After ankle surgery or a fracture, a patient's foot has to be moved slowly for hours a day, long before the patient may move it. Rehabilitation clinics, and the dealers who rent equipment to patients at home, need an ankle continuous passive motion machine. The patient lies on a bed with the calf supported and the foot strapped in, while the machine tips the foot up and down and turns it in and out. It must treat either leg, stop at once on the patient's command, and leave the foot where it is if the power fails.

One person carries it to the bed, where it lies beside the other leg. Staff wipe it with disinfectant and wash whatever touches the skin. We are a specialist maker selling through dealers at about €3,500. We machine, saw, weld, sew and assemble ourselves; suppliers do laser cutting, folding, casting, moulding, plating, coating, gear cutting and electronics.

| Need | Target or limit |
|---|---|
| Torque at the ankle, both motions | 18 N m |
| Foot up / down | 40° / 50°, at every leg setting |
| Foot turned in and out | 40° each way |
| Speed at full torque | at least 140°/min |
| Ankle's height above the sole | 60 to 85 mm |
| Load on the calf support | 200 N |
| Foot with dressing | 3 kg |
| Change to the other leg | one common hand tool at most |
| Width | 470 mm at most |
| Mass | 12.5 kg at most |
| Supply | 100 to 240 V mains, 65 W, IEC 60601-1 |
| Drip protection | IP21 |
| Works cost | €1,600 at most |
| Volume | 300 a year |

**Design reasoning**

**What the ankle asks of the frame**

18 N m at the ankle is 129 N on the ball of the foot, 140 mm in front of the ankle. The up-and-down drive also lifts everything that swings: about 7.2 kg with the patient's foot, some 120 mm from the axis, or 8.5 N m. It needs 26.5 N m. The in-and-out drive lifts less and needs 21.5 N m. The leg puts 200 N on the calf support.

**Two axes that meet in the ankle**

If an axis misses the joint, the machine drags the foot instead of turning it. Axis A (up and down) runs across through the ankle. Axis B (in and out) is oblique, like the joint under the ankle, and so differs between left and right legs.

| Choice | Taken | Set aside |
|---|---|---|
| Carrying the foot | Stirrup hung between two rails | Arm on one rail: 129 N × 139 mm adds 18 N m of sideways bending to one bearing |
| Serving both legs | One drive B, moved between two seats | A second drive B: another gearmotor and gear case to pay for, carry and swing |
| Holding without power | Self-locking worm | Spur or planetary gears: 8.5 N m of weight could drive them back, so each axis would need a brake to be safe |
| Slope lock | Toothed rosettes | Friction alone: 40 N m on two 25 mm faces (friction 0.45, mean radius 9 mm) takes 4.9 kN from a hand lever; the teeth need 2.2 kN |

The stirrup's two slanted facets lie at 22°. A seat 46 mm up each facet points axis B at the ankle's centre, 224 mm away.

**One drive for both axes**

Two like drives halve the number of different gears, cases and covers, which the cost limit calls for. A 24 V gearmotor gives 2 N m at 14 rpm. A single-start worm turns a 32-tooth wheel.

| | Needed | Given |
|---|---|---|
| Torque A | 26.5 N m | 2 × 32 × 0.42 efficiency = 27 N m |
| Torque B | 21.5 N m | 25 N m, where its current limit is set |
| Speed | 140°/min | 14 × 360 / 32 = 157°/min |
| Worm's thrust, A | 26.5 N m / 24.1 mm = 1.1 kN | 2.4 kN static, smaller thrust bearing |

The worm's lead angle is 6.3°, below the 8° of friction, so it locks itself. Grease, running in and shaking can eat up those 1.7°, so before release two run-in drives must hold 26.5 N m, a stiff ankle's push and the weight together, without power while shaken; if either slips, each gearmotor needs a spring-applied brake and longer covers, which add cost and mass. The wheel is throated, so the worm bears on a line across each tooth. Flank pressure is estimated at 410 MPa, and 440 at drive A's peak of 30 N m, of a permissible 480, still to be tested.

The output shaft runs in two 25 × 37 × 7 mm ball bearings, 23 mm apart. In drive B they take about 1.3 kN each from the foot's 30 N m. The shaft ends in a 12 mm square socket. A dowel on drive A's case lies in a fork on the far rail and takes the reaction.

**Changing legs**

Drive B straddles the stirrup with two cheeks, and a dowel in a notch sets its angle. One M8 nut at 20 N m clamps it with about 12 kN. On a 30 mm wide seat that keeps the joint shut to 12 kN × 30 mm / 6 = 60 N m; the foot's load makes 33 N m there. The foot bracket has a square stub for each side, held by a thumb screw.

The ball of the foot lies 224 mm from the stub, so the stub sees 29 N m. Bent across its corners, the 11.95 mm square reaches about 145 MPa. Quenched and tempered 42CrMo4 yields at 650 MPa or more, but fatigue at the 1.5 mm root radius and softening by the weld close by must be worked out before release.

**Fitting the patient**

- A square bar slides 40 mm in a sleeve, which puts the ankle 54 to 94 mm above the sole. The foot plate also slides 20 mm each way for the heel.
- Two straps sling the calf between the rails. The strap leaves its roller 53° below level, so 50 N down at each strap end comes with 38 N inward. At 121 and 230 mm from the post, that bends a 19 × 1.5 mm rail with 22 N m, or 66 MPa.
- Two struts set the height in six slots 9° apart. A seventh, 36° below them, only holds the struts folded for carrying. Another working slot, 9° below, would let drive B touch the floor at an estimated 48° down on the steepest slope. At most an estimated 65 N m turns the struts, which puts 0.9 kN on each index bolt, 36 mm from the pivot.
- The slope has nine settings, 7.5° apart. At the steepest, a nose on each strut stops the cradle's post. Without it the cradle could go three teeth steeper, where drive B would strike the floor. If one nose takes all 40 N m, 34 mm from the hinge, it bears 1.2 kN and is bent to about 120 MPa.
- A pin through the hollow near hub shows staff where axis A lies.

**Materials and processes at 300 a year**

Tooling is spent mainly on hollow shells and small repeated parts. The foot plate and heel cup are cut from sheet and bent hot.

| Pieces | Material | Process, and what it asks |
|---|---|---|
| Base loop | Steel tube, painted | Bent in one plane |
| Struts, carrier, lug | Stainless 304 | Laser cut flat |
| Rails, posts | Stainless 304 tube | Sawn; posts coped for welding |
| Stirrup, foot bracket | S355, nickel plated | Laser cut, bent; inside radii of 6.5 mm or more |
| Hubs | S355, nickel plated | Turned, welded in |
| Gear cases, lids, plates | Aluminium 6061 | Milled or turned; bearing seats with shoulders |
| Worm; wheel | 16MnCr5; phosphor bronze | Threaded, hardened, polished; plunge hobbed |
| Drive and base covers | ABS V0 | Moulded, 2.5 mm walls with draft |
| Handset; keypad | ABS; silicone | Injection; compression moulded |
| Straps, pads | Webbing, fleece, foam | Cut, sewn; the hooks that let the pads come off for washing aren't in the model yet |

Stainless and nickel stand up to wiping. Disinfectants, alcohol above all, can craze ABS and the acrylic window, so these and the paint must be tried with the clinics' agents; what crazes needs a more resistant plastic. Motors, bearings, seals, power supply, inlet, connectors, clamping lever and plastic knobs are bought.

**Power, stopping and cables**

The motors draw 2 × 24 V × 0.55 A = 26 W and the electronics 2.5 W, within a 65 W medical supply. The handset's stop key drops a relay and a transistor in series, and either one cuts both motors. How soon the foot then stops has yet to be measured. Rims and a wall in the base cover keep drips away from the mains parts.

One trunk cable crosses the slope hinge on its axis. It has 575 mm between glands that are never more than 365 mm apart. The handset and both drives plug into a junction box on the far rail with three different plugs, so none can be swapped.

**Assembly and service**

Weld the base, cradle, stirrup and foot bracket. Build the two drives, and fit out the base. Hang the far strut, slide the cradle onto its tie rod and close it with the near strut. Pin in the stirrup, push drive A onto its hub, seat drive B, plug in the foot bracket, and add foot plate, pads and handset. Each drive comes off whole for service.

**Check against the brief**

| Target | Verdict |
|---|---|
| 18 N m | To be tested: by calculation drive A has only 0.4 N m to spare, at an estimated efficiency; if it falls short, it needs a stronger gearmotor |
| 40° up, 50° down | Met by calculation in all 6 × 9 = 54 settings, with the full swing still to be tried: lowest and steepest, the ankle is 291 mm above the floor and the stirrup reaches 231 mm below the ankle, which leaves 60 mm. Without a working slot 9° lower the calf can't lie quite as low |
| 40° in and out | Drawn for 40° each way about axis B; that nothing touches, on either seat, is still to be checked |
| 140°/min | By calculation 157; to be tested at full torque |
| Ankle 60 to 85 mm | Met, 54 to 94 |
| 200 N on the calf; 3 kg foot | Rails met: 66 MPa, or 86 if the outer strap takes it all, where 304 yields at about 210; the whole machine to be load tested |
| One tool | Met, a 13 mm spanner |
| 470 mm wide | Met, 421 over the base loop |
| 12.5 kg | About 11 kg by estimate; to be weighed |
| Mains, 65 W | Met, about 29 W drawn; IEC 60601-1 to be tested |
| IP21 | To be tested |
| €1,600 | Not costed: suppliers' prices and our own hours must be added up before release; served by the shared drive, the single drive B and the untooled sheet parts |
| 300 a year | Suits the processes chosen |

Two more weak spots remain. The stirrup's unused seat, with its hole and notch, lies in the torque path when drive B sits on the near side, so it needs an overload test. Moving drive B takes a spanner, which is slower than a hand latch but clamps far harder. The model doesn't have the brakes or longer covers that the drives may need.

design.py (build123d, millimetres) builds the pieces and their assembly, and ends with product, the parts list, where each made piece names the folder of its shop programs. Its other words: bodies: what moves as one, the first standing still; joins: how the copies of a body hold; joints: a tree, each at 0 in the pose drawn; after: joints that move first; holds_by: the pair that keeps a setting, or hand, or load; stops: copies that meet at the end of a range; couples: gears, screws, belts and cables; springs: their two ends; cables: drawn only; order: each copy with the way it comes from, and how far; show: about six seconds of the product at work; in_place: wound, tied or threaded where it sits; limbs: a latch, tab or flap that bends as part of its piece; carries: the load of its use; yearly: how many are made in a year; spec: the ratings, loads, sizes and flows of such a product; drives: what moves each axis; tools: tool points with their payload. Part 1 of 4:

FILE: design.py
"""Two-motor ankle passive motion machine: base, struts, calf cradle, stirrup, two worm drives and foot plate."""

import functools
import math

from build123d import *


# ---------------------------------------------------------------- stock and fits
HEAVY, PLATE, SKIN, LEAF = 6.35, 4.76, 1.52, 0.61  # sheet metal gauges
BRAKE_R = 6.5  # inside radius of bends in heavy plate
WALL, DRAFT = 2.5, 1.5  # mouldings
WEBBING, FLEECE = 1.0, 10
PRESS, SLIP, RUN = 0.04, 0.05, 0.08  # on the diameter
SHAFT_SEAT, SEAT_H7, SEAT_N7, DOWEL_FIT = 0.01, 0.01, 0.015, 0.03  # bearing seats on shafts and in housings; reamed under a dowel
LEAD_IN = 0.5
WELD_BEVEL, WELD_LAND = 35, 1.5  # spigots that carry the therapy load are bevelled down to this land, TIG welded right through and dressed flush
CLEAR = {2: 2.2, 3: 3.4, 4: 4.5, 5: 5.5, 6: 6.6, 8: 9}

# ---------------------------------------------------------------- base
LOOP_D, LOOP_WALL, LOOP_R, LOOP_CORNER, LOOP_REAR = 20.637, 2, 200, 100, 374
FOOT_H = 16
LOOP_Z = FOOT_H + LOOP_D / 2
LOOP_FEET = [(-LOOP_R, 0), *[(x, s * LOOP_R) for x in (14, 268) for s in (-1, 1)]]
SIDE_Y = 76.5  # outside of the side plates
PIVOT_X, PIVOT_Z = 423, 51
TRAY_FRONT, TRAY_REAR, TRAY_TOP, TRAY_BACK, SIDE_BOTTOM = 356, 508, 57, 53.5, 13  # TRAY_TOP, TRAY_BACK: the tops of its walls
FLOOR_Z = FOOT_H + SKIN
TRAY_FEET = [(497, s * 45) for s in (-1, 1)]
COVER_FRONT, COVER_REAR, COVER_Y, COVER_RIM = 352, 512, 80.5, 27
COVER_TOP, COVER_SLOPE, SKIRT = 69, 7, 11  # the top is taken over the pivot
COVER_BOSSES = [(x, s * y) for x, y in ((373, 63), (500, 28)) for s in (-1, 1)]
LABEL_SPAN, LABEL_W, LABEL_DEPTH = (408, 494), 134, 0.3
DRIP_X, DRIP_W, DRIP_T, RIM_W, RIM_TOP = 399, 98, 2, 1.6, 75.5  # the wall behind the knobs' slots and the rims round them
INLET_Y, PANEL_Z, INLET_CUT, INLET_DEPTH = -54, 37.5, (31.4, 27.5), (22, 31)  # IEC 60320 C14 with fuses, in the rear wall; its body and its tabs
ROCKER_Y, ROCKER_CUT, ROCKER_DEPTH = -46, (12.9, 19.2), 17.1
EARTH_Y, GLAND_Y = -65, 40
SUPPLY_X, SUPPLY_Y, SUPPLY_SIZE, SUPPLY_PITCH = 467.5, 16.5, (52, 109, 30), 90
MAIN_X, MAIN_SIZE, MAIN_PITCH, STANDOFF_H = 420.5, (40, 120), (30, 110), 8
BOARD_T = 1.6

# ---------------------------------------------------------------- struts and their locks
STRUT_L, STRUT_W, STRUT_ANGLE, STRUT_Y = 280, 25, 40, 81  # STRUT_Y: the inner faces
SECTOR_R, INDEX_R, INDEX_PITCH, INDEX_COUNT, INDEX_SLOT = 43, 36, 9, 6, (7.5, 3.4)
HEIGHT_UP, HEIGHT_DOWN = INDEX_PITCH * (INDEX_COUNT - 1), 36  # the bolts are in the lowest working slot; one slot apart from the rest holds the struts folded for carrying
STOP_R, STOP_D, STOP_ANGLE = 21, 4, 137  # STOP_ANGLE: the upper end of the curved slot
SMALL_HOLE_AT, SMALL_HOLE_D = 46, 3.4  # on the strut's middle line
PIVOT_D = 10
BAR_D, BAR_AT, BAR_TAP = 12.7, 140, (14, 18)
BOLT_D, BOLT_TIP, BOLT_BLADE, BOLT_END, BOLT_TRAVEL, BARREL_FLOOR, DRAIN_D, DRAIN_AT = 7.9, 6, 3.1, -18, 7, -3, 2.5, 7
RELEASE_Y, RELEASE_TOP, RELEASE_TIP, RELEASE_STEM, RELEASE_HEAD = -33, 92, 7, 9, 12.7  # two knobs, pinched together
SPRING_WIRE, SPRING_D, SPRING_COILS, SPRING_FREE = 0.6, 7.2, 7, 24
SPRING_FITTED = BARREL_FLOOR - BOLT_END
TIE_D, TIE_L, TIE_HOLE, TIE_WASHER, LEVER_ANGLE = 8, 200, 10.5, 2, 58  # TIE_HOLE takes the pilot of a DIN 929 weld nut
ROSETTE_TEETH, ROSETTE_FLANKS, ROSETTE_MESH, ROSETTE_INSIDE = 48, 60, 0.8, 17
SLOPE_STEP, SPREAD_AT, SPREAD = 360 / ROSETTE_TEETH, 147, 0.4  # beyond SPREAD_AT the near strut springs out by that angle

# ---------------------------------------------------------------- cradle: x along the rails from the ankle axis
RAIL_SLOPE, RAIL_Y, RAIL_D, RAIL_WALL = 18.5, 139, 19.05, 1.5
RAIL_FROM, RAIL_TO, RAIL_PIN, RAIL_EYE = 22, 377, 32, 52
RAIL_SEAT, RAIL_SEAT_L = 16.4, 22  # reamed for the ball end
HINGE_X, HINGE_DROP, POST_Y = 112, 101, 55
POST_L = math.hypot(RAIL_Y - POST_Y, HINGE_DROP)
POST_LEAN = math.degrees(math.atan2(RAIL_Y - POST_Y, HINGE_DROP))
POST_ENDS = (1.5, POST_L - 4)  # as sawn, from the cross tube's axis
CROSS_D, CROSS_WALL, DISC_D, DISC_T = 22.225, 3, 25, 1.5
LINING_T = 1.5
BALL_D, BALL_W, BALL_NECK, BALL_BORE, BALL_SPIGOT = 26, 18, 17.5, 16, 42
HUB_D, HUB_SPIGOT, SIGHT_D, SIGHT_FROM, SIGHT_L, SIGHT_GRIP, RING_D = 14, 13, 4, 116, 88, (4.763, 22), 22
CLAMPS, CLAMP_GAP, CHEEK_T = (233, 342), 35, 5
ROLLER_AT, ROLLER_D, FLAP_AT, FLAP_L = (19, 9.5), 7, (6, 17.5), 33  # inward and up from the rail
CALF_STRAP_W, CALF_DROP, CALF_R, CALF_FLAT, TAIL_L, TOGGLE_D, TOGGLE_WALL = 30, 76, 75, 12, 104, 9, 2
SHELL_T, SHELL_SPAN, SHELL_EDGE, PAD_SPAN, PAD_EDGE = 2, (165, 362), -20, (146, 366), -8
LUG_SPAN, LUG_TOP, LUG_BOTTOM, LUG_SCREWS, LUG_SCREW_Z = (58, 146), 4, -24, (66, 139), -17
BOX_SPAN, BOX_W, BOX_TOP, BOX_H, BOX_FLOOR = (56, 146), 38, -2, 36, 3
BOX_Y = RAIL_Y + RAIL_D / 2 + PLATE
BOX_POCKETS = [(74, 118, 4, 35), (74, 134, 4, 17.5)]
BOX_SCREWS = [(x, y) for x in (BOX_SPAN[0] + 4, BOX_SPAN[1] - 4) for y in (4, BOX_W - 4)]
BOX_PORTS = {"trunk": (83, 12, 8), "drive A": (94, 19, 8), "handset": (107, 13, 12), "drive B": (127, 11, 9)}  # x, y and thread; no plug fits another's socket
PORT_PITCH = {"trunk": 1.25, "drive A": 0.5, "handset": 1, "drive B": 0.5}
STRIP_AT, LID_TAP, LUG_TAP = (96, 30), (7, 9), (9, 12)  # thread and core depths
CHANNEL_W, CHANNEL_FLOOR, FORK_END = 10.5, 20, 72.5  # drive A's cord and its torque rod slide into these from the side
ROD_D, ROD_L, ROD_Y, ROD_FACE, ROD_DEPTH = 12, 45, -21, 34, 10.5

# ---------------------------------------------------------------- handset: y up, z out of its face
HANDSET_X, HANDSET_LEAN, HALF_T, HANDSET_DRAFT, HANDSET_EDGE = 146, 11, 18, 4, 8
HANDSET_SIDE = [(32, -122, 11), (33.5, -32, 10), (38.5, -24, 10), (44, 100, 14)]  # x, y, corner radius
FOIL_INSET, FOIL_SPAN = 9.5, (-105, 85)
WINDOW_Y, WINDOW_Z, WINDOW_SIZE, WINDOW_T = 56, HALF_T - 1.1, (55, 38), 1
KEYS = [*[(x, 23, 12.5, 9) for x in (-22.5, -7.5, 7.5, 22.5)], (0, 6, 19, 12), *[(x, y, 19, 12) for y in (-22, -42) for x in (-12.5, 12.5)]]
HANDSET_SCREWS = [(s * x, y) for x, y in ((34, 85), (18, -110)) for s in (-1, 1)]
KEYBOARD_SCREWS = [(s * x, y) for x, y in ((34, 72), (30, -2), (17, -58)) for s in (-1, 1)]
KEYBOARD_Z, MAT_T, PLUNGER_H = 9.5, 1.5, 0.55
CLIP_W, CLIP_SCREWS = 44, [(s * 9, y) for y in (20, 40) for s in (-1, 1)]
GRIP_Y, GRIP_PITCH, GRIP_GAP, GRIP_BAR = -100, 14, 3.7, (21, 6, 3)  # a bar, screwed down on two bosses, squeezes the cord's sheath against a rib
CARD_SOCKET, CARD_MOUTH, CARD_RIBS = (59, 19), (44, 4), 13
CARD_SLOT = (54.4, 1, 43)  # for an ISO 7810 ID-1 card

# ---------------------------------------------------------------- stirrup: z up its middle line to the ankle axis
STIRRUP_SWING = 61  # from the rails' normal, with the sole square to the rails
END_PLAY = 0.4  # at each bush's flange
STIRRUP_W, EYE_W, STIRRUP_Y, STIRRUP_KINK, STIRRUP_DEPTH, STIRRUP_FLAT = 30, 24, RAIL_Y - BALL_W / 2 - 1 - END_PLAY, 40, 231, 44
FACET_ANGLE, FACET_L = 22, 110
FACET_SEAT = STIRRUP_DEPTH * math.sin(math.radians(FACET_ANGLE)) - STIRRUP_FLAT * math.cos(math.radians(FACET_ANGLE))  # so far up the facet, axis B runs through the ankle's centre
DOWEL_D, DOWEL_R, REST_AT, REST_SIZE = 5, 11.5, 25, (20, 14, 5.5)
SADDLE_W, SADDLE_L, SADDLE_H, STUD_D, LOCK_WASHER = STIRRUP_W + 0.15, 35, 6, 8, (8.7, 16.6, 2.5)
INVERSION, BARREL_SKEW = -7, -9

# ---------------------------------------------------------------- drive: z along the output, x along the barrel
HEAD_R, HEAD_T, BARREL_R, BARREL_L, BARREL_Y = 47, 23.5, 22.5, 142, 24
COVER_SCREWS = [(38.5 * math.cos(math.radians(a)), 38.5 * math.sin(math.radians(a))) for a in (0, 90, 225)]
COVER_SCREW_Z, BARREL_SCREW, BARREL_SCREW_Z = 19.5, (136, 14), 17.5
OUTLET_X, OUTLET_D = 125.5, 7
DRIVE_A_Y = 177
MOTOR_D, MOTOR_L, MOTOR_PCD, MOTOR_OFFSET, MOTOR_BOSS, TANG = 37, 82, 31, 7, (12, 6), (4.1, 7)  # the gearmotor's shaft stands off its centre
WORM_Y = BARREL_Y + MOTOR_OFFSET
MODULE, TEETH, HELIX, PRESSURE, BACKLASH, FACE, WHEEL_OUTER = 1.5, 32, 6.3, 20, 0.08, 10, 26.7
WHEEL_R = MODULE * TEETH / 2 / math.cos(math.radians(HELIX))
WORM_R, WORM_LEAD, WORM_TIP = WORM_Y - WHEEL_R, 2 * math.pi * WHEEL_R / TEETH, 0.7 * MODULE
WORM_ROOT, WORM_THREAD = WORM_R - 1.25 * MODULE, 9.5
THROAT_AT, HOB_R = WORM_Y + MODULE, WORM_R + 1.25 * MODULE + 0.5  # the hob is a little oversize, which keeps the bearing off the teeth's ends
WORM_FRONT, WORM_REAR, CASE_END, MOTOR_X = -12, 16, 32, 38  # the worm's shoulders and both faces of the motor plate
CASE_T, CASE_R, CASE_FLAT, CASE_TOP, CASE_BORE, CHAMBER_D = 12.5, 44, 35, 42.5, 54, 18.5
FLANGE_D, FLANGE_FACE, FLANGE_SCREWS = 67, 18.5, [(30 * math.cos(math.radians(a)), 30 * math.sin(math.radians(a))) for a in (35, 145, 230, 310)]
LID_BOSS, BACK_END, BACK_BOSS, SEAT_Z = 42, -26.5, 50, 29.5
RIDGE_Y, RIDGE_T = 34.5, 16.5  # the case is thicker over the worm, so that the cover screw there stays out of the grease
SHAFT_D, SHAFT_TOP, SHAFT_END, UPPER_Z, LOWER_Z = 25, 24, -14.5, 11.5, -11.5  # UPPER_Z, LOWER_Z: the bearings' undersides
SQUARE, SOCKET_L, SOCKET_DEPTH, PLUG_NOSE = 12, 18, 20, 4  # hub and stub are drawn down onto the socket's floor
KEY_W, KEY_H, KEY_L, KEY_Z, KEY_SINK, KEY_RISE = 8, 7, 14, 4, 4, 3.3  # DIN 6885
SENSOR_Z, SENSOR_D, SENSOR_SCREW = -19, 27, 11
OUTPUT_BEARING = (25, 28.8, 37, 7)  # 6805-2RS: bore, race, outside, width
SHAFT_SEAL, COVER_SEAL_D = (32, 4), 52  # a lip seal 25 x 32 x 4 in the lid, and a foam ring between lid and cover
SEAM_LAP, SEAM_PLAY = 1.5, 0.1  # a tongue of the front cover reaches into the back cover
THRUSTS = {"Nose": (6, 14, 5), "Tail": (10, 18, 5.5)}  # F6-14M and F10-18M: bore, outside, width
NEEDLES = {"Nose": (6, 10, 6), "Tail": (10, 14, 10)}  # HK 0606 and HK 1010
SHIM_T = 0.3  # one shim on each shaft is picked to leave 0.02 to 0.1 of end play

# ---------------------------------------------------------------- foot: x up the shin from the ankle axis, z to the toes
YOKE_X, YOKE_W, YOKE_T, YOKE_BRAKE_R, POINTER_L, POINTER_R = -155.5, 28, 7.94, 10, 17, 15
STUB_GAP, STUB_COLLAR, STUB_SPIGOT, STUB_CORNER, STUB_ROOT = 3, (20, 1.4), 18, 1.2, 1.524
SLIDE_W, SLIDE_END, SLIDE_TIP, SLIDE_TRAVEL, GROOVE_W, GROOVE_DEPTH = 12.7, -203, 1.5, 40, 4.8, 1.2
SLEEVE_W, SLEEVE_TOP, SLEEVE_SPAN, SLIDE_KNOB_X = 19.05, 15.875, (-168, -143.5), -158
CARRIER_X, CARRIER_W, CARRIER_ENDS, CARRIER_SPAN, SOLE_TRAVEL = -140, 50, (16, 18), (-80, 170), 20
SOLE_T, SOLE_W, HEEL_Z, TOE_Z, TOE_BREAK, TOE_SPRING = 10, 102, -26, 226, 172, 10
SOLE_X = CARRIER_X + HEAVY
SOLE_KNOB_Z, SOLE_GUIDE_Z = 138, -45
CUP_T, CUP_H, CUP_TAB, CUP_END, CUP_SCREW_Z, CUP_RISE = 3, 96, 24, 26, -2, 0.8
WRAP_DEPTH, WRAP_END, WRAP_R, BACKING = 46, 254, 24, 3
INSOLE_T = 20  # on it the sole lies 54 to 94 from the ankle axis
HEEL_PAD_SIDE = [(165, 12), (104, 42), (45, 72), (12, 120)]  # along the foot, and up from the sole
TAB_KINK, TAB_TILT, TAB_L, STRAP_LAP = -130, 20, 45, 25
STRAP_RING_SIZE, STRAP_RING_WIRE = (36.5, 11), 2.5  # to the middle of its wire
RING_LOOP_W, RING_LOOP_L, RING_LOOP_END, CUP_WASHER = 25, 18, 9, (3.7, 11, 0.8)  # from the cup screw to the ring, and back to the loop's cut ends
INSTEP_AT, INSTEP_TILT, INSTEP_W, INSTEP_T, GUARD_T, FOOT_STRAP_W = (-45, 104), 40, 64, 6, 1.5, 34
ANKLE_AT, CUFF_W, CUFF_BACK, CUFF_COVER_T, ANKLE_STRAP_W, ANKLE_LAP = (14, 73), 62, 10, 4, 32, 64


# ================================================================ frames
def polar(r, degrees):
    return r * math.cos(math.radians(degrees)), r * math.sin(math.radians(degrees))


def facing(origin, z, x=None):
    """A place whose z axis points the given way."""
    return Plane(origin=origin, z_dir=z, x_dir=x).location


SIDES = (-1, 1)
STRUTS = Pos(PIVOT_X, 0, PIVOT_Z) * Rot(0, STRUT_ANGLE, 0)  # the struts run along -x
HINGE = Pos((STRUTS * Pos(-STRUT_L, 0, 0)).position)
CRADLE = HINGE * Rot(0, -RAIL_SLOPE, 0) * Pos(-HINGE_X, 0, HINGE_DROP)
STIRRUP = CRADLE * Rot(0, STIRRUP_SWING, 0)
SEATS = {s: STIRRUP * Pos(0, s * STIRRUP_FLAT, -STIRRUP_DEPTH) * Rot(s * FACET_ANGLE, 0, 0) * Pos(0, s * FACET_SEAT, HEAVY) for s in SIDES}
DRIVE_A = CRADLE * Pos(0, DRIVE_A_Y, 0) * Rot(90, 0, 0)
DRIVE_B = SEATS[1] * Pos(0, 0, SEAT_Z) * Rot(0, 0, 180 + BARREL_SKEW)
DRIVES = (DRIVE_A, DRIVE_B)
FOOT = SEATS[1] * Rot(0, 0, INVERSION) * SEATS[1].inverse() * CRADLE
STUBS = {s: CRADLE.inverse() * SEATS[s] * Pos(0, 0, SEAT_Z + SHAFT_TOP + STUB_GAP) for s in SIDES}  # in the foot's frame
HOOK = CRADLE * Pos(HANDSET_X, -RAIL_Y, 0) * Rot(HANDSET_LEAN, 0, 0)
HANDSET = HOOK * Rot(90, 0, 0) * Pos(0, 0, RAIL_D / 2 + HALF_T)
BOX = CRADLE * Pos(0, BOX_Y, BOX_TOP)
ACROSS = Plane.YZ.location  # x across, y up, z along
ALONG_X, ON_EDGE, FLIP = Rot(0, 90, 0), Rot(90, 0, 0), Rot(180, 0, 0)


# ================================================================ shape helpers
def course(stations):
    """The straight legs of a line that runs round circles (x, y, r); r > 0 turns left, 0 is an end."""
    legs = []
    for (ax, ay, ar), (bx, by, br) in zip(stations, stations[1:]):
        heading = math.atan2(by - ay, bx - ax) - math.asin((br - ar) / math.hypot(bx - ax, by - ay))
        way, left = Vector(math.cos(heading), math.sin(heading)), Vector(-math.sin(heading), math.cos(heading))
        legs.append((Vector(ax, ay) - left * ar, Vector(bx, by) - left * br, way, left))
    return legs


def rounded(corners, closed=False):
    """Circles for course() that round the corners (x, y, r) of a polyline."""
    ring = [corners[-1], *corners, corners[0]] if closed else corners
    out = []
    for a, b, c in zip(ring, ring[1:], ring[2:]):
        back, on = (Vector(*a[:2]) - Vector(*b[:2])).normalized(), (Vector(*c[:2]) - Vector(*b[:2])).normalized()
        centre = Vector(*b[:2]) + (back + on).normalized() * (b[2] / math.sin(math.radians(back.get_angle(on)) / 2))
        out.append((centre.X, centre.Y, math.copysign(b[2], on.cross(back).Z)))
    return out if closed else [(*corners[0][:2], 0), *out, (*corners[-1][:2], 0)]


def shifted(stations, left_by):
    """The same course, further to the left."""
    legs = course(stations)
    first, last = legs[0][0] + legs[0][3] * left_by, legs[-1][1] + legs[-1][3] * left_by
    return [(first.X, first.Y, 0), *[(x, y, r - left_by) for x, y, r in stations[1:-1]], (last.X, last.Y, 0)]


def mirrored(half):
    """A course that is symmetric about x = 0, from its first half."""
    return [*half, *[(-x, y, r) for x, y, r in reversed(half) if x]]


def edges_of(legs, closed=False):
    lines = [Edge.make_line(a, b) for a, b, _, _ in legs]
    pairs = zip(legs, [*legs[1:], legs[0]] if closed else legs[1:])
    return lines + [Edge.make_tangent_arc(p[1], p[2], q[0]) for p, q in pairs if (p[1] - q[0]).length > 1e-6]


def upward(face):
    return face if face.normal_at().Z > 0 else -face


def band(stations, thickness):
    """The section of a strip whose middle follows the course."""
    one, other = (course(shifted(stations, s * thickness / 2)) for s in SIDES)
    ends = [Edge.make_line(one[0][0], other[0][0]), Edge.make_line(one[-1][1], other[-1][1])]
    return upward(Face(Wire(edges_of(one) + edges_of(other) + ends)))


def hull(circles, inset=0):
    """The face inside a closed course, anticlockwise."""
    return upward(Face(Wire(edges_of(course([(x, y, r - inset) for x, y, r in [*circles, circles[0]]]), closed=True))))


def outline(corners, inset=0):
    """An anticlockwise polygon whose corners (x, y, r) are rounded."""
    return hull(rounded(corners, closed=True), inset)


def chamfered(profile):
    """The points (r, z) of a half section; a third number chamfers that corner."""
    points = []
    for before, corner, after in zip([profile[-1], *profile], profile, [*profile[1:], profile[0]]):
        here = Vector(*corner[:2])
        points += [here + (Vector(*p[:2]) - here).normalized() * corner[2] for p in (before, after)] if len(corner) > 2 else [here]
    return [(p.X, p.Y) for p in points]


def turned(profile):
    """A half section to revolve about z."""
    return Plane.XZ * Face(Wire.make_polygon(chamfered(profile)))


def revolved(profile):
    with BuildPart() as part:
        revolve(turned(profile), Axis.Z)
    return part.part


def peg(d, z0, z1, draft=0.0, at=(0, 0)):
    """A round boss or hole that is d across at z0 and narrows toward z1."""
    r = d / 2
    return revolved([(0, z0), (r, z0), (r - abs(z1 - z0) * math.tan(math.radians(draft)), z1), (0, z1)]).moved(Pos(*at))


def bore(d, origin, way, depth, point=False):
    """A drilled hole, with the drill's point if it is blind."""
    return revolved([(0, 0), (d / 2, 0), (d / 2, depth), (0, depth + point * 0.3 * d)]).moved(facing(origin, way))


def tapped(d, origin, way, depth, drilled):
    """A blind thread and the core hole under it."""
    core = (d - THREAD_PITCH[d]) / 2
    return revolved([(0, 0), (d / 2, 0), (d / 2, depth), (core, depth), (core, drilled), (0, drilled + 0.6 * core)]).moved(facing(origin, way))


def countersunk(d, origin, way, depth):
    """A clearance hole for an ISO 10642 screw."""
    head, r = 1.12 * d, CLEAR[d] / 2
    return revolved([(0, 0), (head, 0), (r, head - r), (r, depth), (0, depth)]).moved(facing(origin, way))


def block(x0, x1, y0, y1, z0, z1):
    return Solid.make_box(abs(x1 - x0), abs(y1 - y0), abs(z1 - z0), Plane((min(x0, x1), min(y0, y1), min(z0, z1))))


def drafted(x0, x1, y0, y1, z0, z1, draft=DRAFT):
    """A block that narrows from z0 toward z1."""
    lean = abs(z1 - z0) * math.tan(math.radians(draft))
    rims = [Wire.make_polygon([(x0 + e, y0 + e, z), (x1 - e, y0 + e, z), (x1 - e, y1 - e, z), (x0 + e, y1 - e, z)]) for e, z in ((0, z0), (lean, z1))]
    return Solid.make_loft(rims, ruled=True)


def square_flats(across, z0, z1):
    """What is milled off a round to leave a square."""
    with BuildPart() as waste:
        with BuildSketch(Plane.XY.offset(z0)):
            Circle(across)
            Rectangle(across, across, mode=Mode.SUBTRACT)
        extrude(amount=z1 - z0)
    return waste.part


def weld_spigot(hole, end):
    """The half section of a spigot from its shoulder on z = 0 to its end: a land that centres it, and the bevel that the weld fills."""
    r = (hole - SLIP) / 2
    return [(r, 0), (r, math.copysign(WELD_LAND, end)), (r - (abs(end) - WELD_LAND) * math.tan(math.radians(WELD_BEVEL)), end)]


def through_edges(part, length):
    """The straight edges that cross a sheet of that thickness at its corners."""
    return part.edges().filter_by(GeomType.LINE).filter_by(lambda e: abs(e.length - length) < 1e-4)


THREAD_PITCH = {2: 0.4, 3: 0.5, 4: 0.7, 5: 0.8, 6: 1, 8: 1.25}
X, Y, Z = Vector(1, 0, 0), Vector(0, 1, 0), Vector(0, 0, 1)


# ================================================================ base
LOOP_END = LOOP_R - LOOP_CORNER - SIDE_Y
LOOP_SIDE = LOOP_REAR - LOOP_CORNER
FOOT_PILOT = 3.3


def make_base_loop():
    with BuildPart() as part:
        with BuildLine() as path:
            rear = Line((LOOP_REAR, SIDE_Y), (LOOP_REAR, SIDE_Y + LOOP_END))
            corner = JernArc(rear @ 1, Y, LOOP_CORNER, 90)
            Line(corner @ 1, (0, LOOP_R))
            mirror(about=Plane.XZ)
            CenterArc((0, 0), LOOP_R, 90, 180)
        with BuildSketch(Plane.XZ.offset(-SIDE_Y)):
            with Locations((LOOP_REAR, 0)):
                Circle(LOOP_D / 2)
                Circle(LOOP_D / 2 - LOOP_WALL, mode=Mode.SUBTRACT)
        sweep(path=Wire(path.edges()))
        add([bore(FOOT_PILOT, (x, y, -LOOP_D), Z, LOOP_D) for x, y in LOOP_FEET], mode=Mode.SUBTRACT)
    return part.part


def cover_top(x):
    return COVER_TOP - (x - PIVOT_X) * math.tan(math.radians(COVER_SLOPE))


COVER_UP = Z.rotate(Axis.Y, COVER_SLOPE)
BARREL_D, BARREL_SPIGOT = 14.287, 11
STOP_AT, BOLT_AT = polar(STOP_R, STOP_ANGLE + HEIGHT_DOWN), polar(INDEX_R, 180)
BOLT_X, BOLT_Z = PIVOT_X + BOLT_AT[0], PIVOT_Z + BOLT_AT[1]
STOP_X, STOP_Z = PIVOT_X + STOP_AT[0], PIVOT_Z + STOP_AT[1]


def make_side_plate():
    """Origin on the struts' pivot."""
    under = WALL + 2
    corners = [(TRAY_FRONT, SIDE_BOTTOM, 1), (TRAY_REAR, SIDE_BOTTOM, 1), (TRAY_REAR, cover_top(TRAY_REAR) - under, 6), (TRAY_FRONT, cover_top(TRAY_FRONT) - under, 14)]
    with BuildPart() as part:
        with BuildSketch():
            add(outline([(x - PIVOT_X, z - PIVOT_Z, r) for x, z, r in corners]))
            for x, y, d in ((0, 0, 6.2), (*STOP_AT, 6.2), (*BOLT_AT, BARREL_SPIGOT), (LOOP_REAR - PIVOT_X, LOOP_Z - PIVOT_Z, 6)):  # the last vents the tube
                with Locations((x, y)):
                    Circle(d / 2, mode=Mode.SUBTRACT)
        extrude(amount=PLATE)
    return part.part


TRAY_W = 2 * (SIDE_Y - PLATE)
TRAY_COURSE = rounded([(TRAY_FRONT + SKIN / 2, TRAY_TOP), (TRAY_FRONT + SKIN / 2, FOOT_H + SKIN / 2, 1.5 * SKIN), (TRAY_REAR - SKIN / 2, FOOT_H + SKIN / 2, 1.5 * SKIN), (TRAY_REAR - SKIN / 2, TRAY_BACK)])
MAIN_HOLES = [(MAIN_X + a * MAIN_PITCH[0] / 2, b * MAIN_PITCH[1] / 2) for a in SIDES for b in SIDES]
SUPPLY_HOLES = [(SUPPLY_X, SUPPLY_Y + s * SUPPLY_PITCH / 2) for s in SIDES]


def make_tray():
    with BuildPart() as part:
        extrude(Plane.XZ * band(TRAY_COURSE, SKIN), TRAY_W / 2, both=True)
        with BuildSketch(Plane.XY.offset(FOOT_H)):
            for places, d in ((TRAY_FEET, FOOT_PILOT), (COVER_BOSSES, CLEAR[4]), (MAIN_HOLES, 4.2), (SUPPLY_HOLES, CLEAR[3])):
                with Locations(*places):
                    Circle(d / 2)
            with Locations((BOLT_X, 0)), GridLocations(1, 9, 1, 11):  # air comes in and drips run out here
                SlotOverall(16, 3)
        extrude(amount=SKIN, mode=Mode.SUBTRACT)
        with BuildSketch(Plane.YZ.offset(TRAY_FRONT)):
            with Locations((ROCKER_Y, PANEL_Z)):
                RectangleRounded(*ROCKER_CUT, 0.3)
            for y, d in ((EARTH_Y, CLEAR[4]), (GLAND_Y, 12.3)):
                with Locations((y, PANEL_Z)):
                    Circle(d / 2)
        extrude(amount=SKIN, mode=Mode.SUBTRACT)
        with BuildSketch(Plane.YZ.offset(TRAY_REAR)):
            with Locations((INLET_Y, PANEL_Z)):
                RectangleRounded(INLET_CUT[0] + 0.2, INLET_CUT[1] + 0.2, 0.3)
        extrude(amount=-SKIN, mode=Mode.SUBTRACT)
    return part.part


@functools.cache
def cover_body(wall=0.0):
    """The wedge of the base cover, or the room in it."""
    with BuildPart() as part:
        add(drafted(COVER_FRONT + wall, COVER_REAR - wall, wall - COVER_Y, COVER_Y - wall, COVER_RIM, 100, 1))
        split(bisect_by=Plane((PIVOT_X, 0, COVER_TOP - wall), x_dir=Y, z_dir=COVER_UP), keep=Keep.BOTTOM)
        rear, front = (part.faces().sort_by(Axis.Z)[-1].edges().sort_by(Axis.X)[end] for end in (-1, 0))
        fillet(rear, 7 - wall)
        fillet(part.edges().sort_by_distance(front.center())[0], 16 - wall)
        fillet([e for e in part.edges() if e.center().Z > COVER_RIM + 1 and min(abs(v.Y) for v in e.vertices()) > 70 and e.vertices()[0].Y * e.vertices()[1].Y > 0], 3.2 - wall)
    return part.part


def knob_slots(z, grown=0.0):
    with BuildSketch(Plane.XY.offset(z)) as slots:
        with Locations(*[(BOLT_X, s * (RELEASE_Y + BOLT_TRAVEL / 2)) for s in SIDES]):
            SlotCenterToCenter(BOLT_TRAVEL + 1, RELEASE_STEM + 1.2 + 2 * grown, rotation=90)
    return slots.sketch


@functools.cache
def cover_skin():
    """The outside of the base cover: rims keep what runs down its top out of the knobs' slots, and the label lies in a recess."""
    low = cover_top(BOLT_X) - 2
    with BuildPart() as recess:
        add(drafted(*LABEL_SPAN, -LABEL_W / 2, LABEL_W / 2, RIM_TOP, COVER_RIM))
        split(bisect_by=Plane((PIVOT_X, 0, COVER_TOP - LABEL_DEPTH), x_dir=Y, z_dir=COVER_UP))
    with BuildPart() as part:
        add(cover_body())
        extrude(knob_slots(low, RIM_W), RIM_TOP - low, taper=DRAFT)
        add(recess.part, mode=Mode.SUBTRACT)
    return part.part


def make_base_cover():
    skirt = [(358, 10, 0), (COVER_REAR - 6, 10, 0), (COVER_REAR - 7, cover_top(COVER_REAR) - SKIRT, 3), (PIVOT_X - 4, cover_top(PIVOT_X) - SKIRT + 0.5, 0), (361, cover_top(PIVOT_X) - SKIRT + 0.5, 24)]
    notch = lambda x, y, w, top, r: Plane.YZ.offset(x) * outline([(y - w / 2 - 0.5, 20, 0), (y + w / 2 + 0.5, 20, 0), (y + w / 2, PANEL_Z + top, r), (y - w / 2, PANEL_Z + top, r)])
    with BuildPart() as part:
        add(cover_skin())
        add(cover_body(WALL), mode=Mode.SUBTRACT)
        extrude(Plane.XZ * outline(skirt), 100, both=True, mode=Mode.SUBTRACT)
        for face in (notch(COVER_FRONT - 1, ROCKER_Y, 17, 11.5, 1), notch(COVER_FRONT - 1, EARTH_Y, 9, 5, 4), notch(COVER_FRONT - 1, GLAND_Y, 20, 10, 9), notch(COVER_REAR - 5, INLET_Y, 35, 15.5, 1)):
            extrude(face, 6, dir=X, mode=Mode.SUBTRACT)
        for x, y in COVER_BOSSES:
            add(peg(9.6, cover_top(x) - 1.5, FLOOR_Z, 0.6, (x, y)))
            add([peg(5, FLOOR_Z, FLOOR_Z + 9, 0, (x, y)), peg(5, FLOOR_Z + 9, cover_top(x) - WALL - 0.5, 0.6, (x, y))], mode=Mode.SUBTRACT)
        add(drafted(DRIP_X - DRIP_T / 2, DRIP_X + DRIP_T / 2, -DRIP_W / 2, DRIP_W / 2, cover_top(DRIP_X) - 1.5, COVER_RIM, 0.55))  # drips stay before it, and leave by the tray's slots
        extrude(knob_slots(cover_top(BOLT_X) - 5), 8, taper=DRAFT, mode=Mode.SUBTRACT)
    return part.part


def make_main_board():
    with BuildPart() as part:
        with BuildSketch():
            RectangleRounded(*MAIN_SIZE, 2)
            with GridLocations(*MAIN_PITCH, 2, 2):
                Circle(1.6, mode=Mode.SUBTRACT)
        extrude(amount=BOARD_T)
    return part.part


# ---------------------------------------------------------------- height lock; z is the product's y
BARREL_NOSE = 0.5 - STRUT_Y
BARREL_HALF = [(0, BARREL_FLOOR), (BOLT_D / 2, BARREL_FLOOR), (BOLT_D / 2, BARREL_NOSE, 0.3), (BARREL_SPIGOT / 2 + PRESS / 2, BARREL_NOSE, LEAD_IN),
               (BARREL_SPIGOT / 2 + PRESS / 2, PLATE - SIDE_Y), (BARREL_D / 2, PLATE - SIDE_Y)]
BARREL = [*BARREL_HALF, *[(r, -z, *more) for r, z, *more in reversed(BARREL_HALF)]]
BOLT_R = (BOLT_D - RUN) / 2
BOLT = [(0, -STRUT_Y - PLATE), (BOLT_TIP / 2, -STRUT_Y - PLATE, LEAD_IN), (BOLT_TIP / 2, BARREL_NOSE), (BOLT_R, BARREL_NOSE, LEAD_IN), (BOLT_R, BOLT_END, LEAD_IN), (0, BOLT_END)]
BOLT_FLAT, BOLT_FLAT_L = 2.2, 8
RELEASE_H = RELEASE_TOP - BOLT_Z - BOLT_FLAT
RELEASE = [(2.1, 0), (RELEASE_TIP / 2, 0, 0.3), (RELEASE_TIP / 2, 5.5), (RELEASE_STEM / 2, 5.5), (RELEASE_STEM / 2, RELEASE_H - 15), (RELEASE_HEAD / 2, RELEASE_H - 15, LEAD_IN), (RELEASE_HEAD / 2, RELEASE_H, 1),
           (3.75, RELEASE_H), (3.75, RELEASE_H - 4), (2.1, RELEASE_H - 4)]


def barrel_slot(side):
    """Its ends stop the knob."""
    with BuildSketch() as slot:
        with Locations((0, side * (RELEASE_Y + BOLT_TRAVEL / 2))):
            SlotCenterToCenter(BOLT_TRAVEL, RELEASE_TIP + 0.15, rotation=90)
    return slot.face()


def make_bolt_barrel():
    """Shut in between both side plates; a greased bolt for each strut runs in it, and each spring's room drains downward."""
    with BuildPart() as part:
        revolve(turned(BARREL), Axis.Z)
        for s in SIDES:
            extrude(Plane.YZ * barrel_slot(s), BARREL_D, mode=Mode.SUBTRACT)
            add(bore(DRAIN_D, (0, 0, s * DRAIN_AT), -X, BARREL_D), mode=Mode.SUBTRACT)
    return part.part


def make_index_bolt():
    """Its tip is a blade that lies along the strut's slots; the knob keeps it from turning."""
    with BuildPart() as part:
        revolve(turned(BOLT), Axis.Z)
        add([block(s * BOLT_BLADE / 2, s * BOLT_D, -BOLT_D, BOLT_D, BOLT[0][1], BARREL_NOSE) for s in SIDES], mode=Mode.SUBTRACT)
        add(block(BOLT_FLAT, BOLT_D, -BOLT_D, BOLT_D, RELEASE_Y - BOLT_FLAT_L / 2, RELEASE_Y + BOLT_FLAT_L / 2), mode=Mode.SUBTRACT)
        add(bore(4, (-BOLT_D, 0, RELEASE_Y), X, 2 * BOLT_D), mode=Mode.SUBTRACT)
    return part.part


def make_release_knob():
    with BuildPart() as part:
        revolve(turned(RELEASE), Axis.Z)
    return part.part


def make_bolt_spring():
    with BuildPart() as part:
        revolve(turned([(SPRING_D / 2 - SPRING_WIRE, 0), (SPRING_D / 2, 0), (SPRING_D / 2, SPRING_FITTED), (SPRING_D / 2 - SPRING_WIRE, SPRING_FITTED)]), Axis.Z)
    return part.part


# ================================================================ struts
PIVOT_GAP = STRUT_Y - SIDE_Y - 0.1
PIVOT_BUSH = [(3.05, 0), (6.25, 0, 0.3), (6.25, PIVOT_GAP), ((PIVOT_D - RUN) / 2, PIVOT_GAP), ((PIVOT_D - RUN) / 2, PIVOT_GAP + PLATE + 0.2, 0.3), (3.05, PIVOT_GAP + PLATE + 0.2)]
STOP_COLLAR, STOP_FLATS, STOP_SHANK, STOP_THREAD = (11, PIVOT_GAP - 0.4), 9, 14, 10
STOP_PIN = [(0, -STOP_SHANK), (3, -STOP_SHANK, 0.7), (3, 0), (STOP_COLLAR[0] / 2, 0), (STOP_COLLAR[0] / 2, STOP_COLLAR[1]), (STOP_D / 2, STOP_COLLAR[1]), (STOP_D / 2, PIVOT_GAP + PLATE, 0.4), (0, PIVOT_GAP + PLATE)]
CROSS_BAR = [(0, -STRUT_Y), (BAR_D / 2, -STRUT_Y, LEAD_IN), (BAR_D / 2, STRUT_Y, LEAD_IN), (0, STRUT_Y)]


def strut_nose():
    """Origin on the hinge, x along the post, which meets the straight edge at the steepest slope."""
    edge = RAIL_D / 2 + 0.15
    return outline([(0, edge, 0), (40, edge, 2), (40, edge + 12, 5), (5, 30, 12), (-20, 0, 0)])


def make_strut():
    """Origin on the pivot; the sector carries the index slots."""
    first, half = 180 + STRUT_ANGLE, STRUT_W / 2
    with BuildPart() as part:
        with BuildSketch() as face:
            with Locations((-STRUT_L / 2, 0)):
                SlotCenterToCenter(STRUT_L, STRUT_W)
            with BuildLine():
                rim = CenterArc((0, 0), SECTOR_R, 180, STRUT_ANGLE + HEIGHT_UP + INDEX_PITCH)
                Polyline(rim @ 1, polar(half, -20), (0, 0), rim @ 0)
            make_face()
            fillet(face.vertices().sort_by_distance(rim @ 1)[0], 4)
            fillet(face.vertices().sort_by_distance((-SECTOR_R, -half))[0], 3)
            add(strut_nose().moved(Pos(-STRUT_L, 0, 0) * Rot(0, 0, 90 + STRUT_ANGLE + RAIL_SLOPE)))
            with PolarLocations(INDEX_R, INDEX_COUNT, first, HEIGHT_UP, endpoint=True):
                SlotOverall(*INDEX_SLOT, mode=Mode.SUBTRACT)
            with PolarLocations(INDEX_R, 1, first - HEIGHT_DOWN):
                SlotOverall(*INDEX_SLOT, mode=Mode.SUBTRACT)
            with BuildLine(mode=Mode.PRIVATE) as track:
                CenterArc((0, 0), STOP_R, STOP_ANGLE + STRUT_ANGLE, HEIGHT_DOWN + HEIGHT_UP)
            SlotArc(track.wire(), STOP_D + 0.3, mode=Mode.SUBTRACT)
            for at, d in ((0, PIVOT_D), (SMALL_HOLE_AT, SMALL_HOLE_D), (BAR_AT, CLEAR[6]), (STRUT_L, TIE_HOLE)):
                with Locations((-at, 0)):
                    Circle(d / 2, mode=Mode.SUBTRACT)
        extrude(amount=PLATE)
    return part.part


def make_pivot_bush():
    with BuildPart() as part:
        revolve(turned(PIVOT_BUSH), Axis.Z)
    return part.part


def make_stop_pin():
    """Bolted through the side plate; its collar carries it across the gap to the strut."""
    with BuildPart() as part:
        revolve(turned(STOP_PIN), Axis.Z)
        add(square_flats(STOP_FLATS, 0, STOP_COLLAR[1]), mode=Mode.SUBTRACT)
    return part.part


def make_cross_bar():
    with BuildPart() as part:
        revolve(turned(CROSS_BAR), Axis.Z)
        add([tapped(6, Z * s * STRUT_Y, -Z * s, *BAR_TAP) for s in SIDES], mode=Mode.SUBTRACT)
    return part.part


# ================================================================ cradle
CROSS_L = 2 * (STRUT_Y - DISC_T - LINING_T)
CROSS_BORE, CROSS_SEAT, VENT_D, VENT_Y = CROSS_D - 2 * CROSS_WALL, 17, 3, POST_Y + 9
CROSS_TUBE = [(r, s * (CROSS_L / 2 - z), *more) for s in SIDES
              for r, z, *more in ((CROSS_BORE / 2, 12.5), (CROSS_SEAT / 2, 12.5), (CROSS_SEAT / 2, 0, 0.3), (CROSS_D / 2, 0))[::-s]]
DISC = [(4.1, -12), (CROSS_SEAT / 2 + PRESS, -12, LEAD_IN), (CROSS_SEAT / 2 + PRESS, 0), (DISC_D / 2, 0, 0.2), (DISC_D / 2, DISC_T, 0.2), (4.1, DISC_T, LEAD_IN)]
RAIL_BORE = RAIL_D - 2 * RAIL_WALL
BALL_COLLAR, RAIL_PIN_D, RAIL_PIN_L, EYE_PILOT = 13, 4, 20, 2.3
CHEEK_PIN_D, CHEEK_PIN_L, CLAMP_PIN_D = 2, 26, 3
CHEEK_PINS = [x + s * (CLAMP_GAP + CHEEK_T) / 2 for x in CLAMPS for s in SIDES]
BUSH_BORE = HUB_D + 2 * PRESS + SLIP  # pressing it in closes it by its interference
BUSH = [(BUSH_BORE / 2, -1, LEAD_IN), (10, -1), (10, 0), (BALL_BORE / 2 + PRESS, 0), (BALL_BORE / 2 + PRESS, BALL_W, 0.3), (BUSH_BORE / 2, BALL_W)]


def tube(d, wall, z0, z1):
    return turned([(d / 2 - wall, z0), (d / 2, z0), (d / 2, z1), (d / 2 - wall, z1)])


def make_rail():
    """Along z from the ankle axis; x points outward."""
    with BuildPart() as part:
        revolve(tube(RAIL_D, RAIL_WALL, RAIL_FROM, RAIL_TO), Axis.Z)
        add(peg(RAIL_SEAT, RAIL_FROM, RAIL_FROM + RAIL_SEAT_L), mode=Mode.SUBTRACT)
        add([bore(RAIL_PIN_D, (-RAIL_D, 0, RAIL_PIN), X, 2 * RAIL_D), bore(EYE_PILOT, (0, 0, RAIL_EYE), X, RAIL_D)], mode=Mode.SUBTRACT)
        add([bore(CHEEK_PIN_D, (-RAIL_D, 0, z), X, 2 * RAIL_D) for z in CHEEK_PINS], mode=Mode.SUBTRACT)
    return part.part


def make_post():
    """Coped to the cross tube below and to the rail above."""
    across = Vector(0, *polar(1, POST_LEAN))
    with BuildPart() as part:
        revolve(tube(RAIL_D, RAIL_WALL, *POST_ENDS), Axis.Z)
        add([bore(CROSS_D, across * -50, across, 100), bore(RAIL_D, (-50, 0, POST_L), X, 100)], mode=Mode.SUBTRACT)
    return part.part


def make_cross_tube():
    with BuildPart() as part:
        revolve(turned(CROSS_TUBE), Axis.Z)
        add([bore(VENT_D, (0, 0, s * VENT_Y), Y, CROSS_D) for s in SIDES], mode=Mode.SUBTRACT)  # vent the posts for welding
    return part.part


def make_friction_disc():
    with BuildPart() as part:
        revolve(turned(DISC), Axis.Z)
    return part.part


ROSETTE_BACK, ROSETTE_WELL, BRAZE_GAP = (DISC_T + LINING_T) / 2, 0.8, 0.1
TUBE_ROSETTE, STRUT_ROSETTE = (CROSS_SEAT - BRAZE_GAP, 12), (TIE_HOLE - BRAZE_GAP, PLATE - 0.3)  # their spigots


def rosette_blank(spigot, length):
    """The flanks of both rosettes meet halfway, on z = 0."""
    tips, end = ROSETTE_MESH / 2, -ROSETTE_BACK - length
    return [(4.1, end), (spigot / 2, end, 0.3), (spigot / 2, -ROSETTE_BACK), (DISC_D / 2, -ROSETTE_BACK), (DISC_D / 2, tips), (ROSETTE_INSIDE / 2, tips), (ROSETTE_INSIDE / 2, -ROSETTE_WELL), (4.1, -ROSETTE_WELL)]


def rosette_root(r):
    """How far a groove's apex lies under z = 0, where it is half a pitch wide."""
    return math.pi * r / ROSETTE_TEETH / 2 / math.tan(math.radians(ROSETTE_FLANKS / 2))


def rosette(spigot, length):
    vee = lambda r, half: Wire.make_polygon([(r, 0, -rosette_root(r)), (r, half, ROSETTE_MESH), (r, -half, ROSETTE_MESH)])
    groove = Solid.make_loft([vee(r, (rosette_root(r) + ROSETTE_MESH) * math.tan(math.radians(ROSETTE_FLANKS / 2))) for r in (ROSETTE_INSIDE / 2 - 0.5, DISC_D / 2 + 0.5)], ruled=True)
    with BuildPart() as part:
        revolve(turned(rosette_blank(spigot, length)), Axis.Z)
        with PolarLocations(0, ROSETTE_TEETH):
            add(groove, mode=Mode.SUBTRACT)
    return part.part


def make_tube_rosette():
    with BuildPart() as part:
        add(rosette(*TUBE_ROSETTE))
    return part.part


def make_strut_rosette():
    with BuildPart() as part:
        add(rosette(*STRUT_ROSETTE))
    return part.part


def make_lug():
    with BuildPart() as part:
        with BuildSketch():
            add(outline([(LUG_SPAN[0], LUG_BOTTOM, 5), (LUG_SPAN[1], LUG_BOTTOM, 5), (LUG_SPAN[1], LUG_TOP, 2), (LUG_SPAN[0], LUG_TOP, 2)]))
            with Locations(*[(x, LUG_SCREW_Z) for x in LUG_SCREWS]):
                Circle(CLEAR[5] / 2, mode=Mode.SUBTRACT)
        extrude(amount=PLATE)
    return part.part


BALL_PLUG = (RAIL_SEAT - SLIP) / 2
BALL_STEM = [(BALL_NECK / 2, math.sqrt(BALL_D**2 - BALL_NECK**2) / 2), (BALL_NECK / 2, BALL_COLLAR - 1), (RAIL_D / 2, BALL_COLLAR), (RAIL_D / 2, RAIL_FROM),
             (BALL_PLUG, RAIL_FROM), (BALL_PLUG, BALL_SPIGOT - 1), (BALL_PLUG - 1, BALL_SPIGOT), (0, BALL_SPIGOT)]


def make_ball_end():
    with BuildPart() as part:
        with BuildSketch(Plane.XZ):
            with BuildLine():
                Polyline(*BALL_STEM, (0, -BALL_D / 2))
                ThreePointArc((0, -BALL_D / 2), (BALL_D / 2, 0), BALL_STEM[0])
            make_face()
        revolve(axis=Axis.Z)
        add([block(s * BALL_W / 2, s * BALL_D, -BALL_D, BALL_D, -BALL_D, BALL_COLLAR - 2) for s in SIDES], mode=Mode.SUBTRACT)
        add([bore(BALL_BORE, (-BALL_D, 0, 0), X, 2 * BALL_D), bore(RAIL_PIN_D, (-BALL_D, 0, RAIL_PIN), X, 2 * BALL_D)], mode=Mode.SUBTRACT)
    return part.part


def make_ankle_bush():
    with BuildPart() as part:
        revolve(turned(BUSH), Axis.Z)
    return part.part


SIGHT = [(0, 0), (SIGHT_D / 2, 0, LEAD_IN), (SIGHT_D / 2, SIGHT_L - SIGHT_GRIP[1]), (SIGHT_GRIP[0] / 2, SIGHT_L - SIGHT_GRIP[1]), (SIGHT_GRIP[0] / 2, SIGHT_L, LEAD_IN), (0, SIGHT_L)]
SIGHT_EYE = SIGHT_L - 3.5


def make_sighting_pin():
    with BuildPart() as part:
        revolve(turned(SIGHT), Axis.Z)
        add(bore(2, (-SIGHT_D, 0, SIGHT_EYE), X, 2 * SIGHT_D), mode=Mode.SUBTRACT)
    return part.part


# ---------------------------------------------------------------- strap clamps: x inward from the rail, y up
CHEEK_HULL = [(0, 0, 13.5), (*ROLLER_AT, 5.5), (*FLAP_AT, 4.5)]
ROLLER_L = CLAMP_GAP - 0.6
ROLLER = [(1.65, -ROLLER_L / 2), (ROLLER_D / 2, -ROLLER_L / 2, 0.3), (ROLLER_D / 2, ROLLER_L / 2, 0.3), (1.65, ROLLER_L / 2)]
FLAP_T, FLAP_HUB, FLAP_BORE, SERRATION = 3, 6.4, 3.15, (0.3, 0.55)  # the width of a tooth's tip, and the depth between two
# The teeth's angles on the rail and their bites: a serrated eccentric. The first stands just past dead centre and keeps the flap shut;
# the strap's pull draws the longer ones in, 5 and 14 degrees short of it, and they wedge
FLAP_TEETH = [(68.5, 0.3), (75.5, 0.45), (83, 0.4), (90, 0)]

def make_clamp_cheek(pinned=True):
    with BuildPart() as part:
        extrude(hull(CHEEK_HULL), CHEEK_T, taper=DRAFT)
        add([bore(RAIL_D + 0.2, (0, 0), Z, CHEEK_T), *[bore(CLAMP_PIN_D, at, Z, CHEEK_T) for at in (ROLLER_AT, FLAP_AT)]], mode=Mode.SUBTRACT)
        if pinned:
            add(bore(CHEEK_PIN_D, (-CHEEK_PIN_L, 0, CHEEK_T / 2), X, 2 * CHEEK_PIN_L), mode=Mode.SUBTRACT)
    return part.part


def make_clamp_roller():
    with BuildPart() as part:
        revolve(turned(ROLLER), Axis.Z)
    return part.part


def flap_pin(side):
    """Half of the hinge's bore, which widens toward that end."""
    return peg(FLAP_BORE + 0.9, 50, 0, 0.515).moved(facing((0, 0, 0), Y * side))


def make_clamp_flap():
    """Hinged about y, z up; the teeth under it bite the webbing on the rail."""
    half, (land, depth) = ROLLER_L / 2, SERRATION
    tips = [Vector(*polar(RAIL_D / 2 + WEBBING - bite, angle)) - Vector(*FLAP_AT) for angle, bite in FLAP_TEETH]
    valleys = [(a + b) / 2 + Y * depth for a, b in zip(tips, tips[1:])] + [Vector(tips[-1].X - 0.8, 0)]
    teeth = [Vector(-1.4, 0), *(p for tip, valley in zip(tips, valleys) for p in (tip + X * (land / 2), tip - X * (land / 2), valley))]
    with BuildPart() as part:
        extrude(outline([(FLAP_HUB / 2, -half, 0.5), (FLAP_HUB / 2, half, 0.5), (-FLAP_L, half, 14), (-FLAP_L, -half, 14)]), FLAP_T, taper=3)
        add(bore(FLAP_HUB - 0.6, (0, 0.6 - half, 0), Y, 2 * half - 1.2))
        add(extrude(Plane.XZ * Face(Wire.make_polygon(teeth)), half, both=True, mode=Mode.PRIVATE) & drafted(-10, 0, 1 - half, half - 1, 0, -10, 2))
        add([flap_pin(s) for s in SIDES], mode=Mode.SUBTRACT)
    return part.part


# ---------------------------------------------------------------- calf sling: x across, y up
CALF_CIRCLE = (-CALF_FLAT, CALF_R - CALF_DROP)
STRAP_KINK = polar((RAIL_D + WEBBING) / 2 + 2.56, FLAP_TEETH[0][0] - 2)  # where it leaves the first tooth
TOGGLE_AT = (RAIL_Y + 18, -TAIL_L)
CALF_STRAP = mirrored([(1.5 - TOGGLE_AT[0], 5 - TAIL_L, 0), (-TOGGLE_AT[0], -TAIL_L, (TOGGLE_D + WEBBING) / 2), (-RAIL_Y, 0, -(RAIL_D + WEBBING) / 2),
                       (STRAP_KINK[0] - RAIL_Y, STRAP_KINK[1], 2.5),
                       (ROLLER_AT[0] - RAIL_Y, ROLLER_AT[1], -(ROLLER_D + WEBBING) / 2), (*CALF_CIRCLE, CALF_R + WEBBING / 2)])


def calf_layer(inset, edge):
    """A course inside the straps that ends at the given height."""
    low, way = course(CALF_STRAP)[4][1:3]
    end = low + way * ((edge - low.Y) / way.Y)
    return shifted(mirrored([(end.X, end.Y, 0), CALF_STRAP[5]]), WEBBING / 2 + inset)


CALF_SHELL = calf_layer(SHELL_T / 2, SHELL_EDGE)
CALF_PAD = calf_layer(SHELL_T + FLEECE / 2, PAD_EDGE)


def make_calf_strap():
    with BuildPart() as part:
        extrude(band(CALF_STRAP, WEBBING), CALF_STRAP_W / 2, both=True)
    return part.part


def make_strap_toggle():
    """Rolled into a strap's end, so that it can't slip back through its clamp."""
    with BuildPart() as part:
        revolve(tube(TOGGLE_D, TOGGLE_WALL, -CALF_STRAP_W / 2, CALF_STRAP_W / 2), Axis.Z)
    return part.part


def make_calf_shell():
    with BuildPart() as part:
        extrude(band(CALF_SHELL, SHELL_T), SHELL_SPAN[1] - SHELL_SPAN[0])
        fillet(through_edges(part, SHELL_T).sort_by(Axis.Y)[-4:], 14)
    return part.part


def make_calf_pad():
    with BuildPart() as part:
        extrude(band(CALF_PAD, FLEECE), PAD_SPAN[1] - PAD_SPAN[0])
        fillet(through_edges(part, FLEECE).sort_by(Axis.Y)[-4:], 18)
    return part.part


# ---------------------------------------------------------------- junction box: x along the rail, y out from the lug, z up, with its rim at 0
ROD_AT = (DRIVE_A_Y - BOX_Y, ROD_Y - BOX_TOP)


def box_plan():
    return outline([(BOX_SPAN[0], 0, 2), (BOX_SPAN[1], 0, 2), (BOX_SPAN[1], BOX_W, 2), (BOX_SPAN[0], BOX_W, 2)])


def box_pocket(x0, x1, y0, y1):
    return outline([(x0, y0, 6.5), (x1, y0, 6.5), (x1, y1, 6.5), (x0, y1, 6.5)])


FORK_FLOOR = ROD_AT[0] - ROD_D / 2 - 0.5


def box_slots():
    """The fork for the torque rod and the channel for drive A's cord, seen from the side, each with its floor."""
    with BuildSketch(Plane.XZ) as fork:
        with Locations((BOX_SPAN[0], ROD_AT[1])):
            RectangleRounded(2 * (FORK_END - BOX_SPAN[0]), ROD_D + SLIP, 5.3)
    with BuildSketch(Plane.XZ) as channel:
        with Locations((OUTLET_X, -BOX_H / 2)):
            SlotCenterToCenter(BOX_H + 2, CHANNEL_W, rotation=90)
    return [(fork.sketch.face(), FORK_FLOOR), (channel.sketch.face(), CHANNEL_FLOOR)]


def make_junction_box():
    with BuildPart() as part:
        extrude(box_plan(), -BOX_H)
        for pocket in BOX_POCKETS:
            extrude(box_pocket(*pocket), BOX_FLOOR - BOX_H, mode=Mode.SUBTRACT)
        for slot, floor in box_slots():
            extrude(slot.moved(Pos(0, floor, 0)), BOX_W, dir=Y, mode=Mode.SUBTRACT)
        add([tapped(3, at, -Z, *LID_TAP) for at in BOX_SCREWS], mode=Mode.SUBTRACT)
        add([bore(d, (x, y, -BOX_H), Z, BOX_FLOOR) for x, y, d in (*BOX_PORTS.values(), (*STRIP_AT, 3))], mode=Mode.SUBTRACT)
        add([tapped(5, (x, 0, LUG_SCREW_Z - BOX_TOP), Y, *LUG_TAP) for x in LUG_SCREWS], mode=Mode.SUBTRACT)
    return part.part


def make_box_lid():
    with BuildPart() as part:
        with BuildSketch():
            add(box_plan())
            with Locations(*BOX_SCREWS):
                Circle(CLEAR[3] / 2, mode=Mode.SUBTRACT)
            with Locations((OUTLET_X, BOX_W)):
                RectangleRounded(CHANNEL_W, 2 * (BOX_W - CHANNEL_FLOOR), 1, mode=Mode.SUBTRACT)
        extrude(amount=SKIN)
    return part.part


# ================================================================ handset
HANDSET_PLAN = mirrored(HANDSET_SIDE)
FOIL_PLAN = mirrored([(x - FOIL_INSET, min(max(y, FOIL_SPAN[0]), FOIL_SPAN[1]), 3) for x, y, _ in HANDSET_SIDE])
HANDSET_TOP, HANDSET_BOTTOM = HANDSET_SIDE[-1][1], HANDSET_SIDE[0][1]
CORD_D, TRUNK_D = 4.5, 5
GRIP_SCREWS = [(s * GRIP_PITCH / 2, GRIP_Y) for s in SIDES]
MAT_PLAN = mirrored([(24, -51, 3), (24, 2, 3), (31, 14, 3), (31, 31, 2)])
KEYBOARD_PLAN = mirrored([(27, -64, 2), (27, -24, 2), (34.5, -12, 2), (38.5, 80, 2)])


@functools.cache
def handset_body(wall=0.0):
    """One half of the handset above its parting, or the room in it."""
    with BuildPart() as part:
        extrude(outline(HANDSET_PLAN, wall), HALF_T - wall, taper=HANDSET_DRAFT)
        fillet(part.faces().sort_by(Axis.Z)[-1].edges(), HANDSET_EDGE - wall)
    return part.part


def handset_shell():
    with BuildPart() as part:
        add(handset_body())
        add(handset_body(WALL), mode=Mode.SUBTRACT)
        add(drafted(-CARD_SOCKET[0] / 2, CARD_SOCKET[0] / 2, HANDSET_TOP - 6, HANDSET_TOP + 2, 0, CARD_SOCKET[1] / 2), mode=Mode.SUBTRACT)
        add(bore(8, (0, HANDSET_BOTTOM - 2, 0), Y, 8), mode=Mode.SUBTRACT)
    return part.part


def key_caps(play):
    with BuildSketch() as caps:
        for x, y, w, h in KEYS:
            with Locations((x, y)):
                Ellipse(w / 2 + play, h / 2 + play)
    return caps.sketch


def make_handset_front():
    with BuildPart() as part:
        add(handset_shell())
        extrude(Plane.XY.offset(HALF_T - 0.4) * outline(FOIL_PLAN), 1, mode=Mode.SUBTRACT)
        with BuildSketch(Plane.XY.offset(WINDOW_Z)):
            with Locations((0, WINDOW_Y)):
                RectangleRounded(WINDOW_SIZE[0] + 4.2, WINDOW_SIZE[1] + 4.2, 1.6)
        extrude(amount=2, mode=Mode.SUBTRACT)
        with BuildSketch(Plane.XY.offset(HALF_T - WALL)):
            add(key_caps(0.25))
            with Locations((0, WINDOW_Y)):
                RectangleRounded(*WINDOW_SIZE, 1)
        extrude(amount=WALL, mode=Mode.SUBTRACT)
        for at in HANDSET_SCREWS:
            add(peg(6.4, HALF_T - 1.5, 0, 0.7, at))
            add(peg(2.5, 0, HALF_T - WALL - 0.5, 0.55, at), mode=Mode.SUBTRACT)
    return part.part
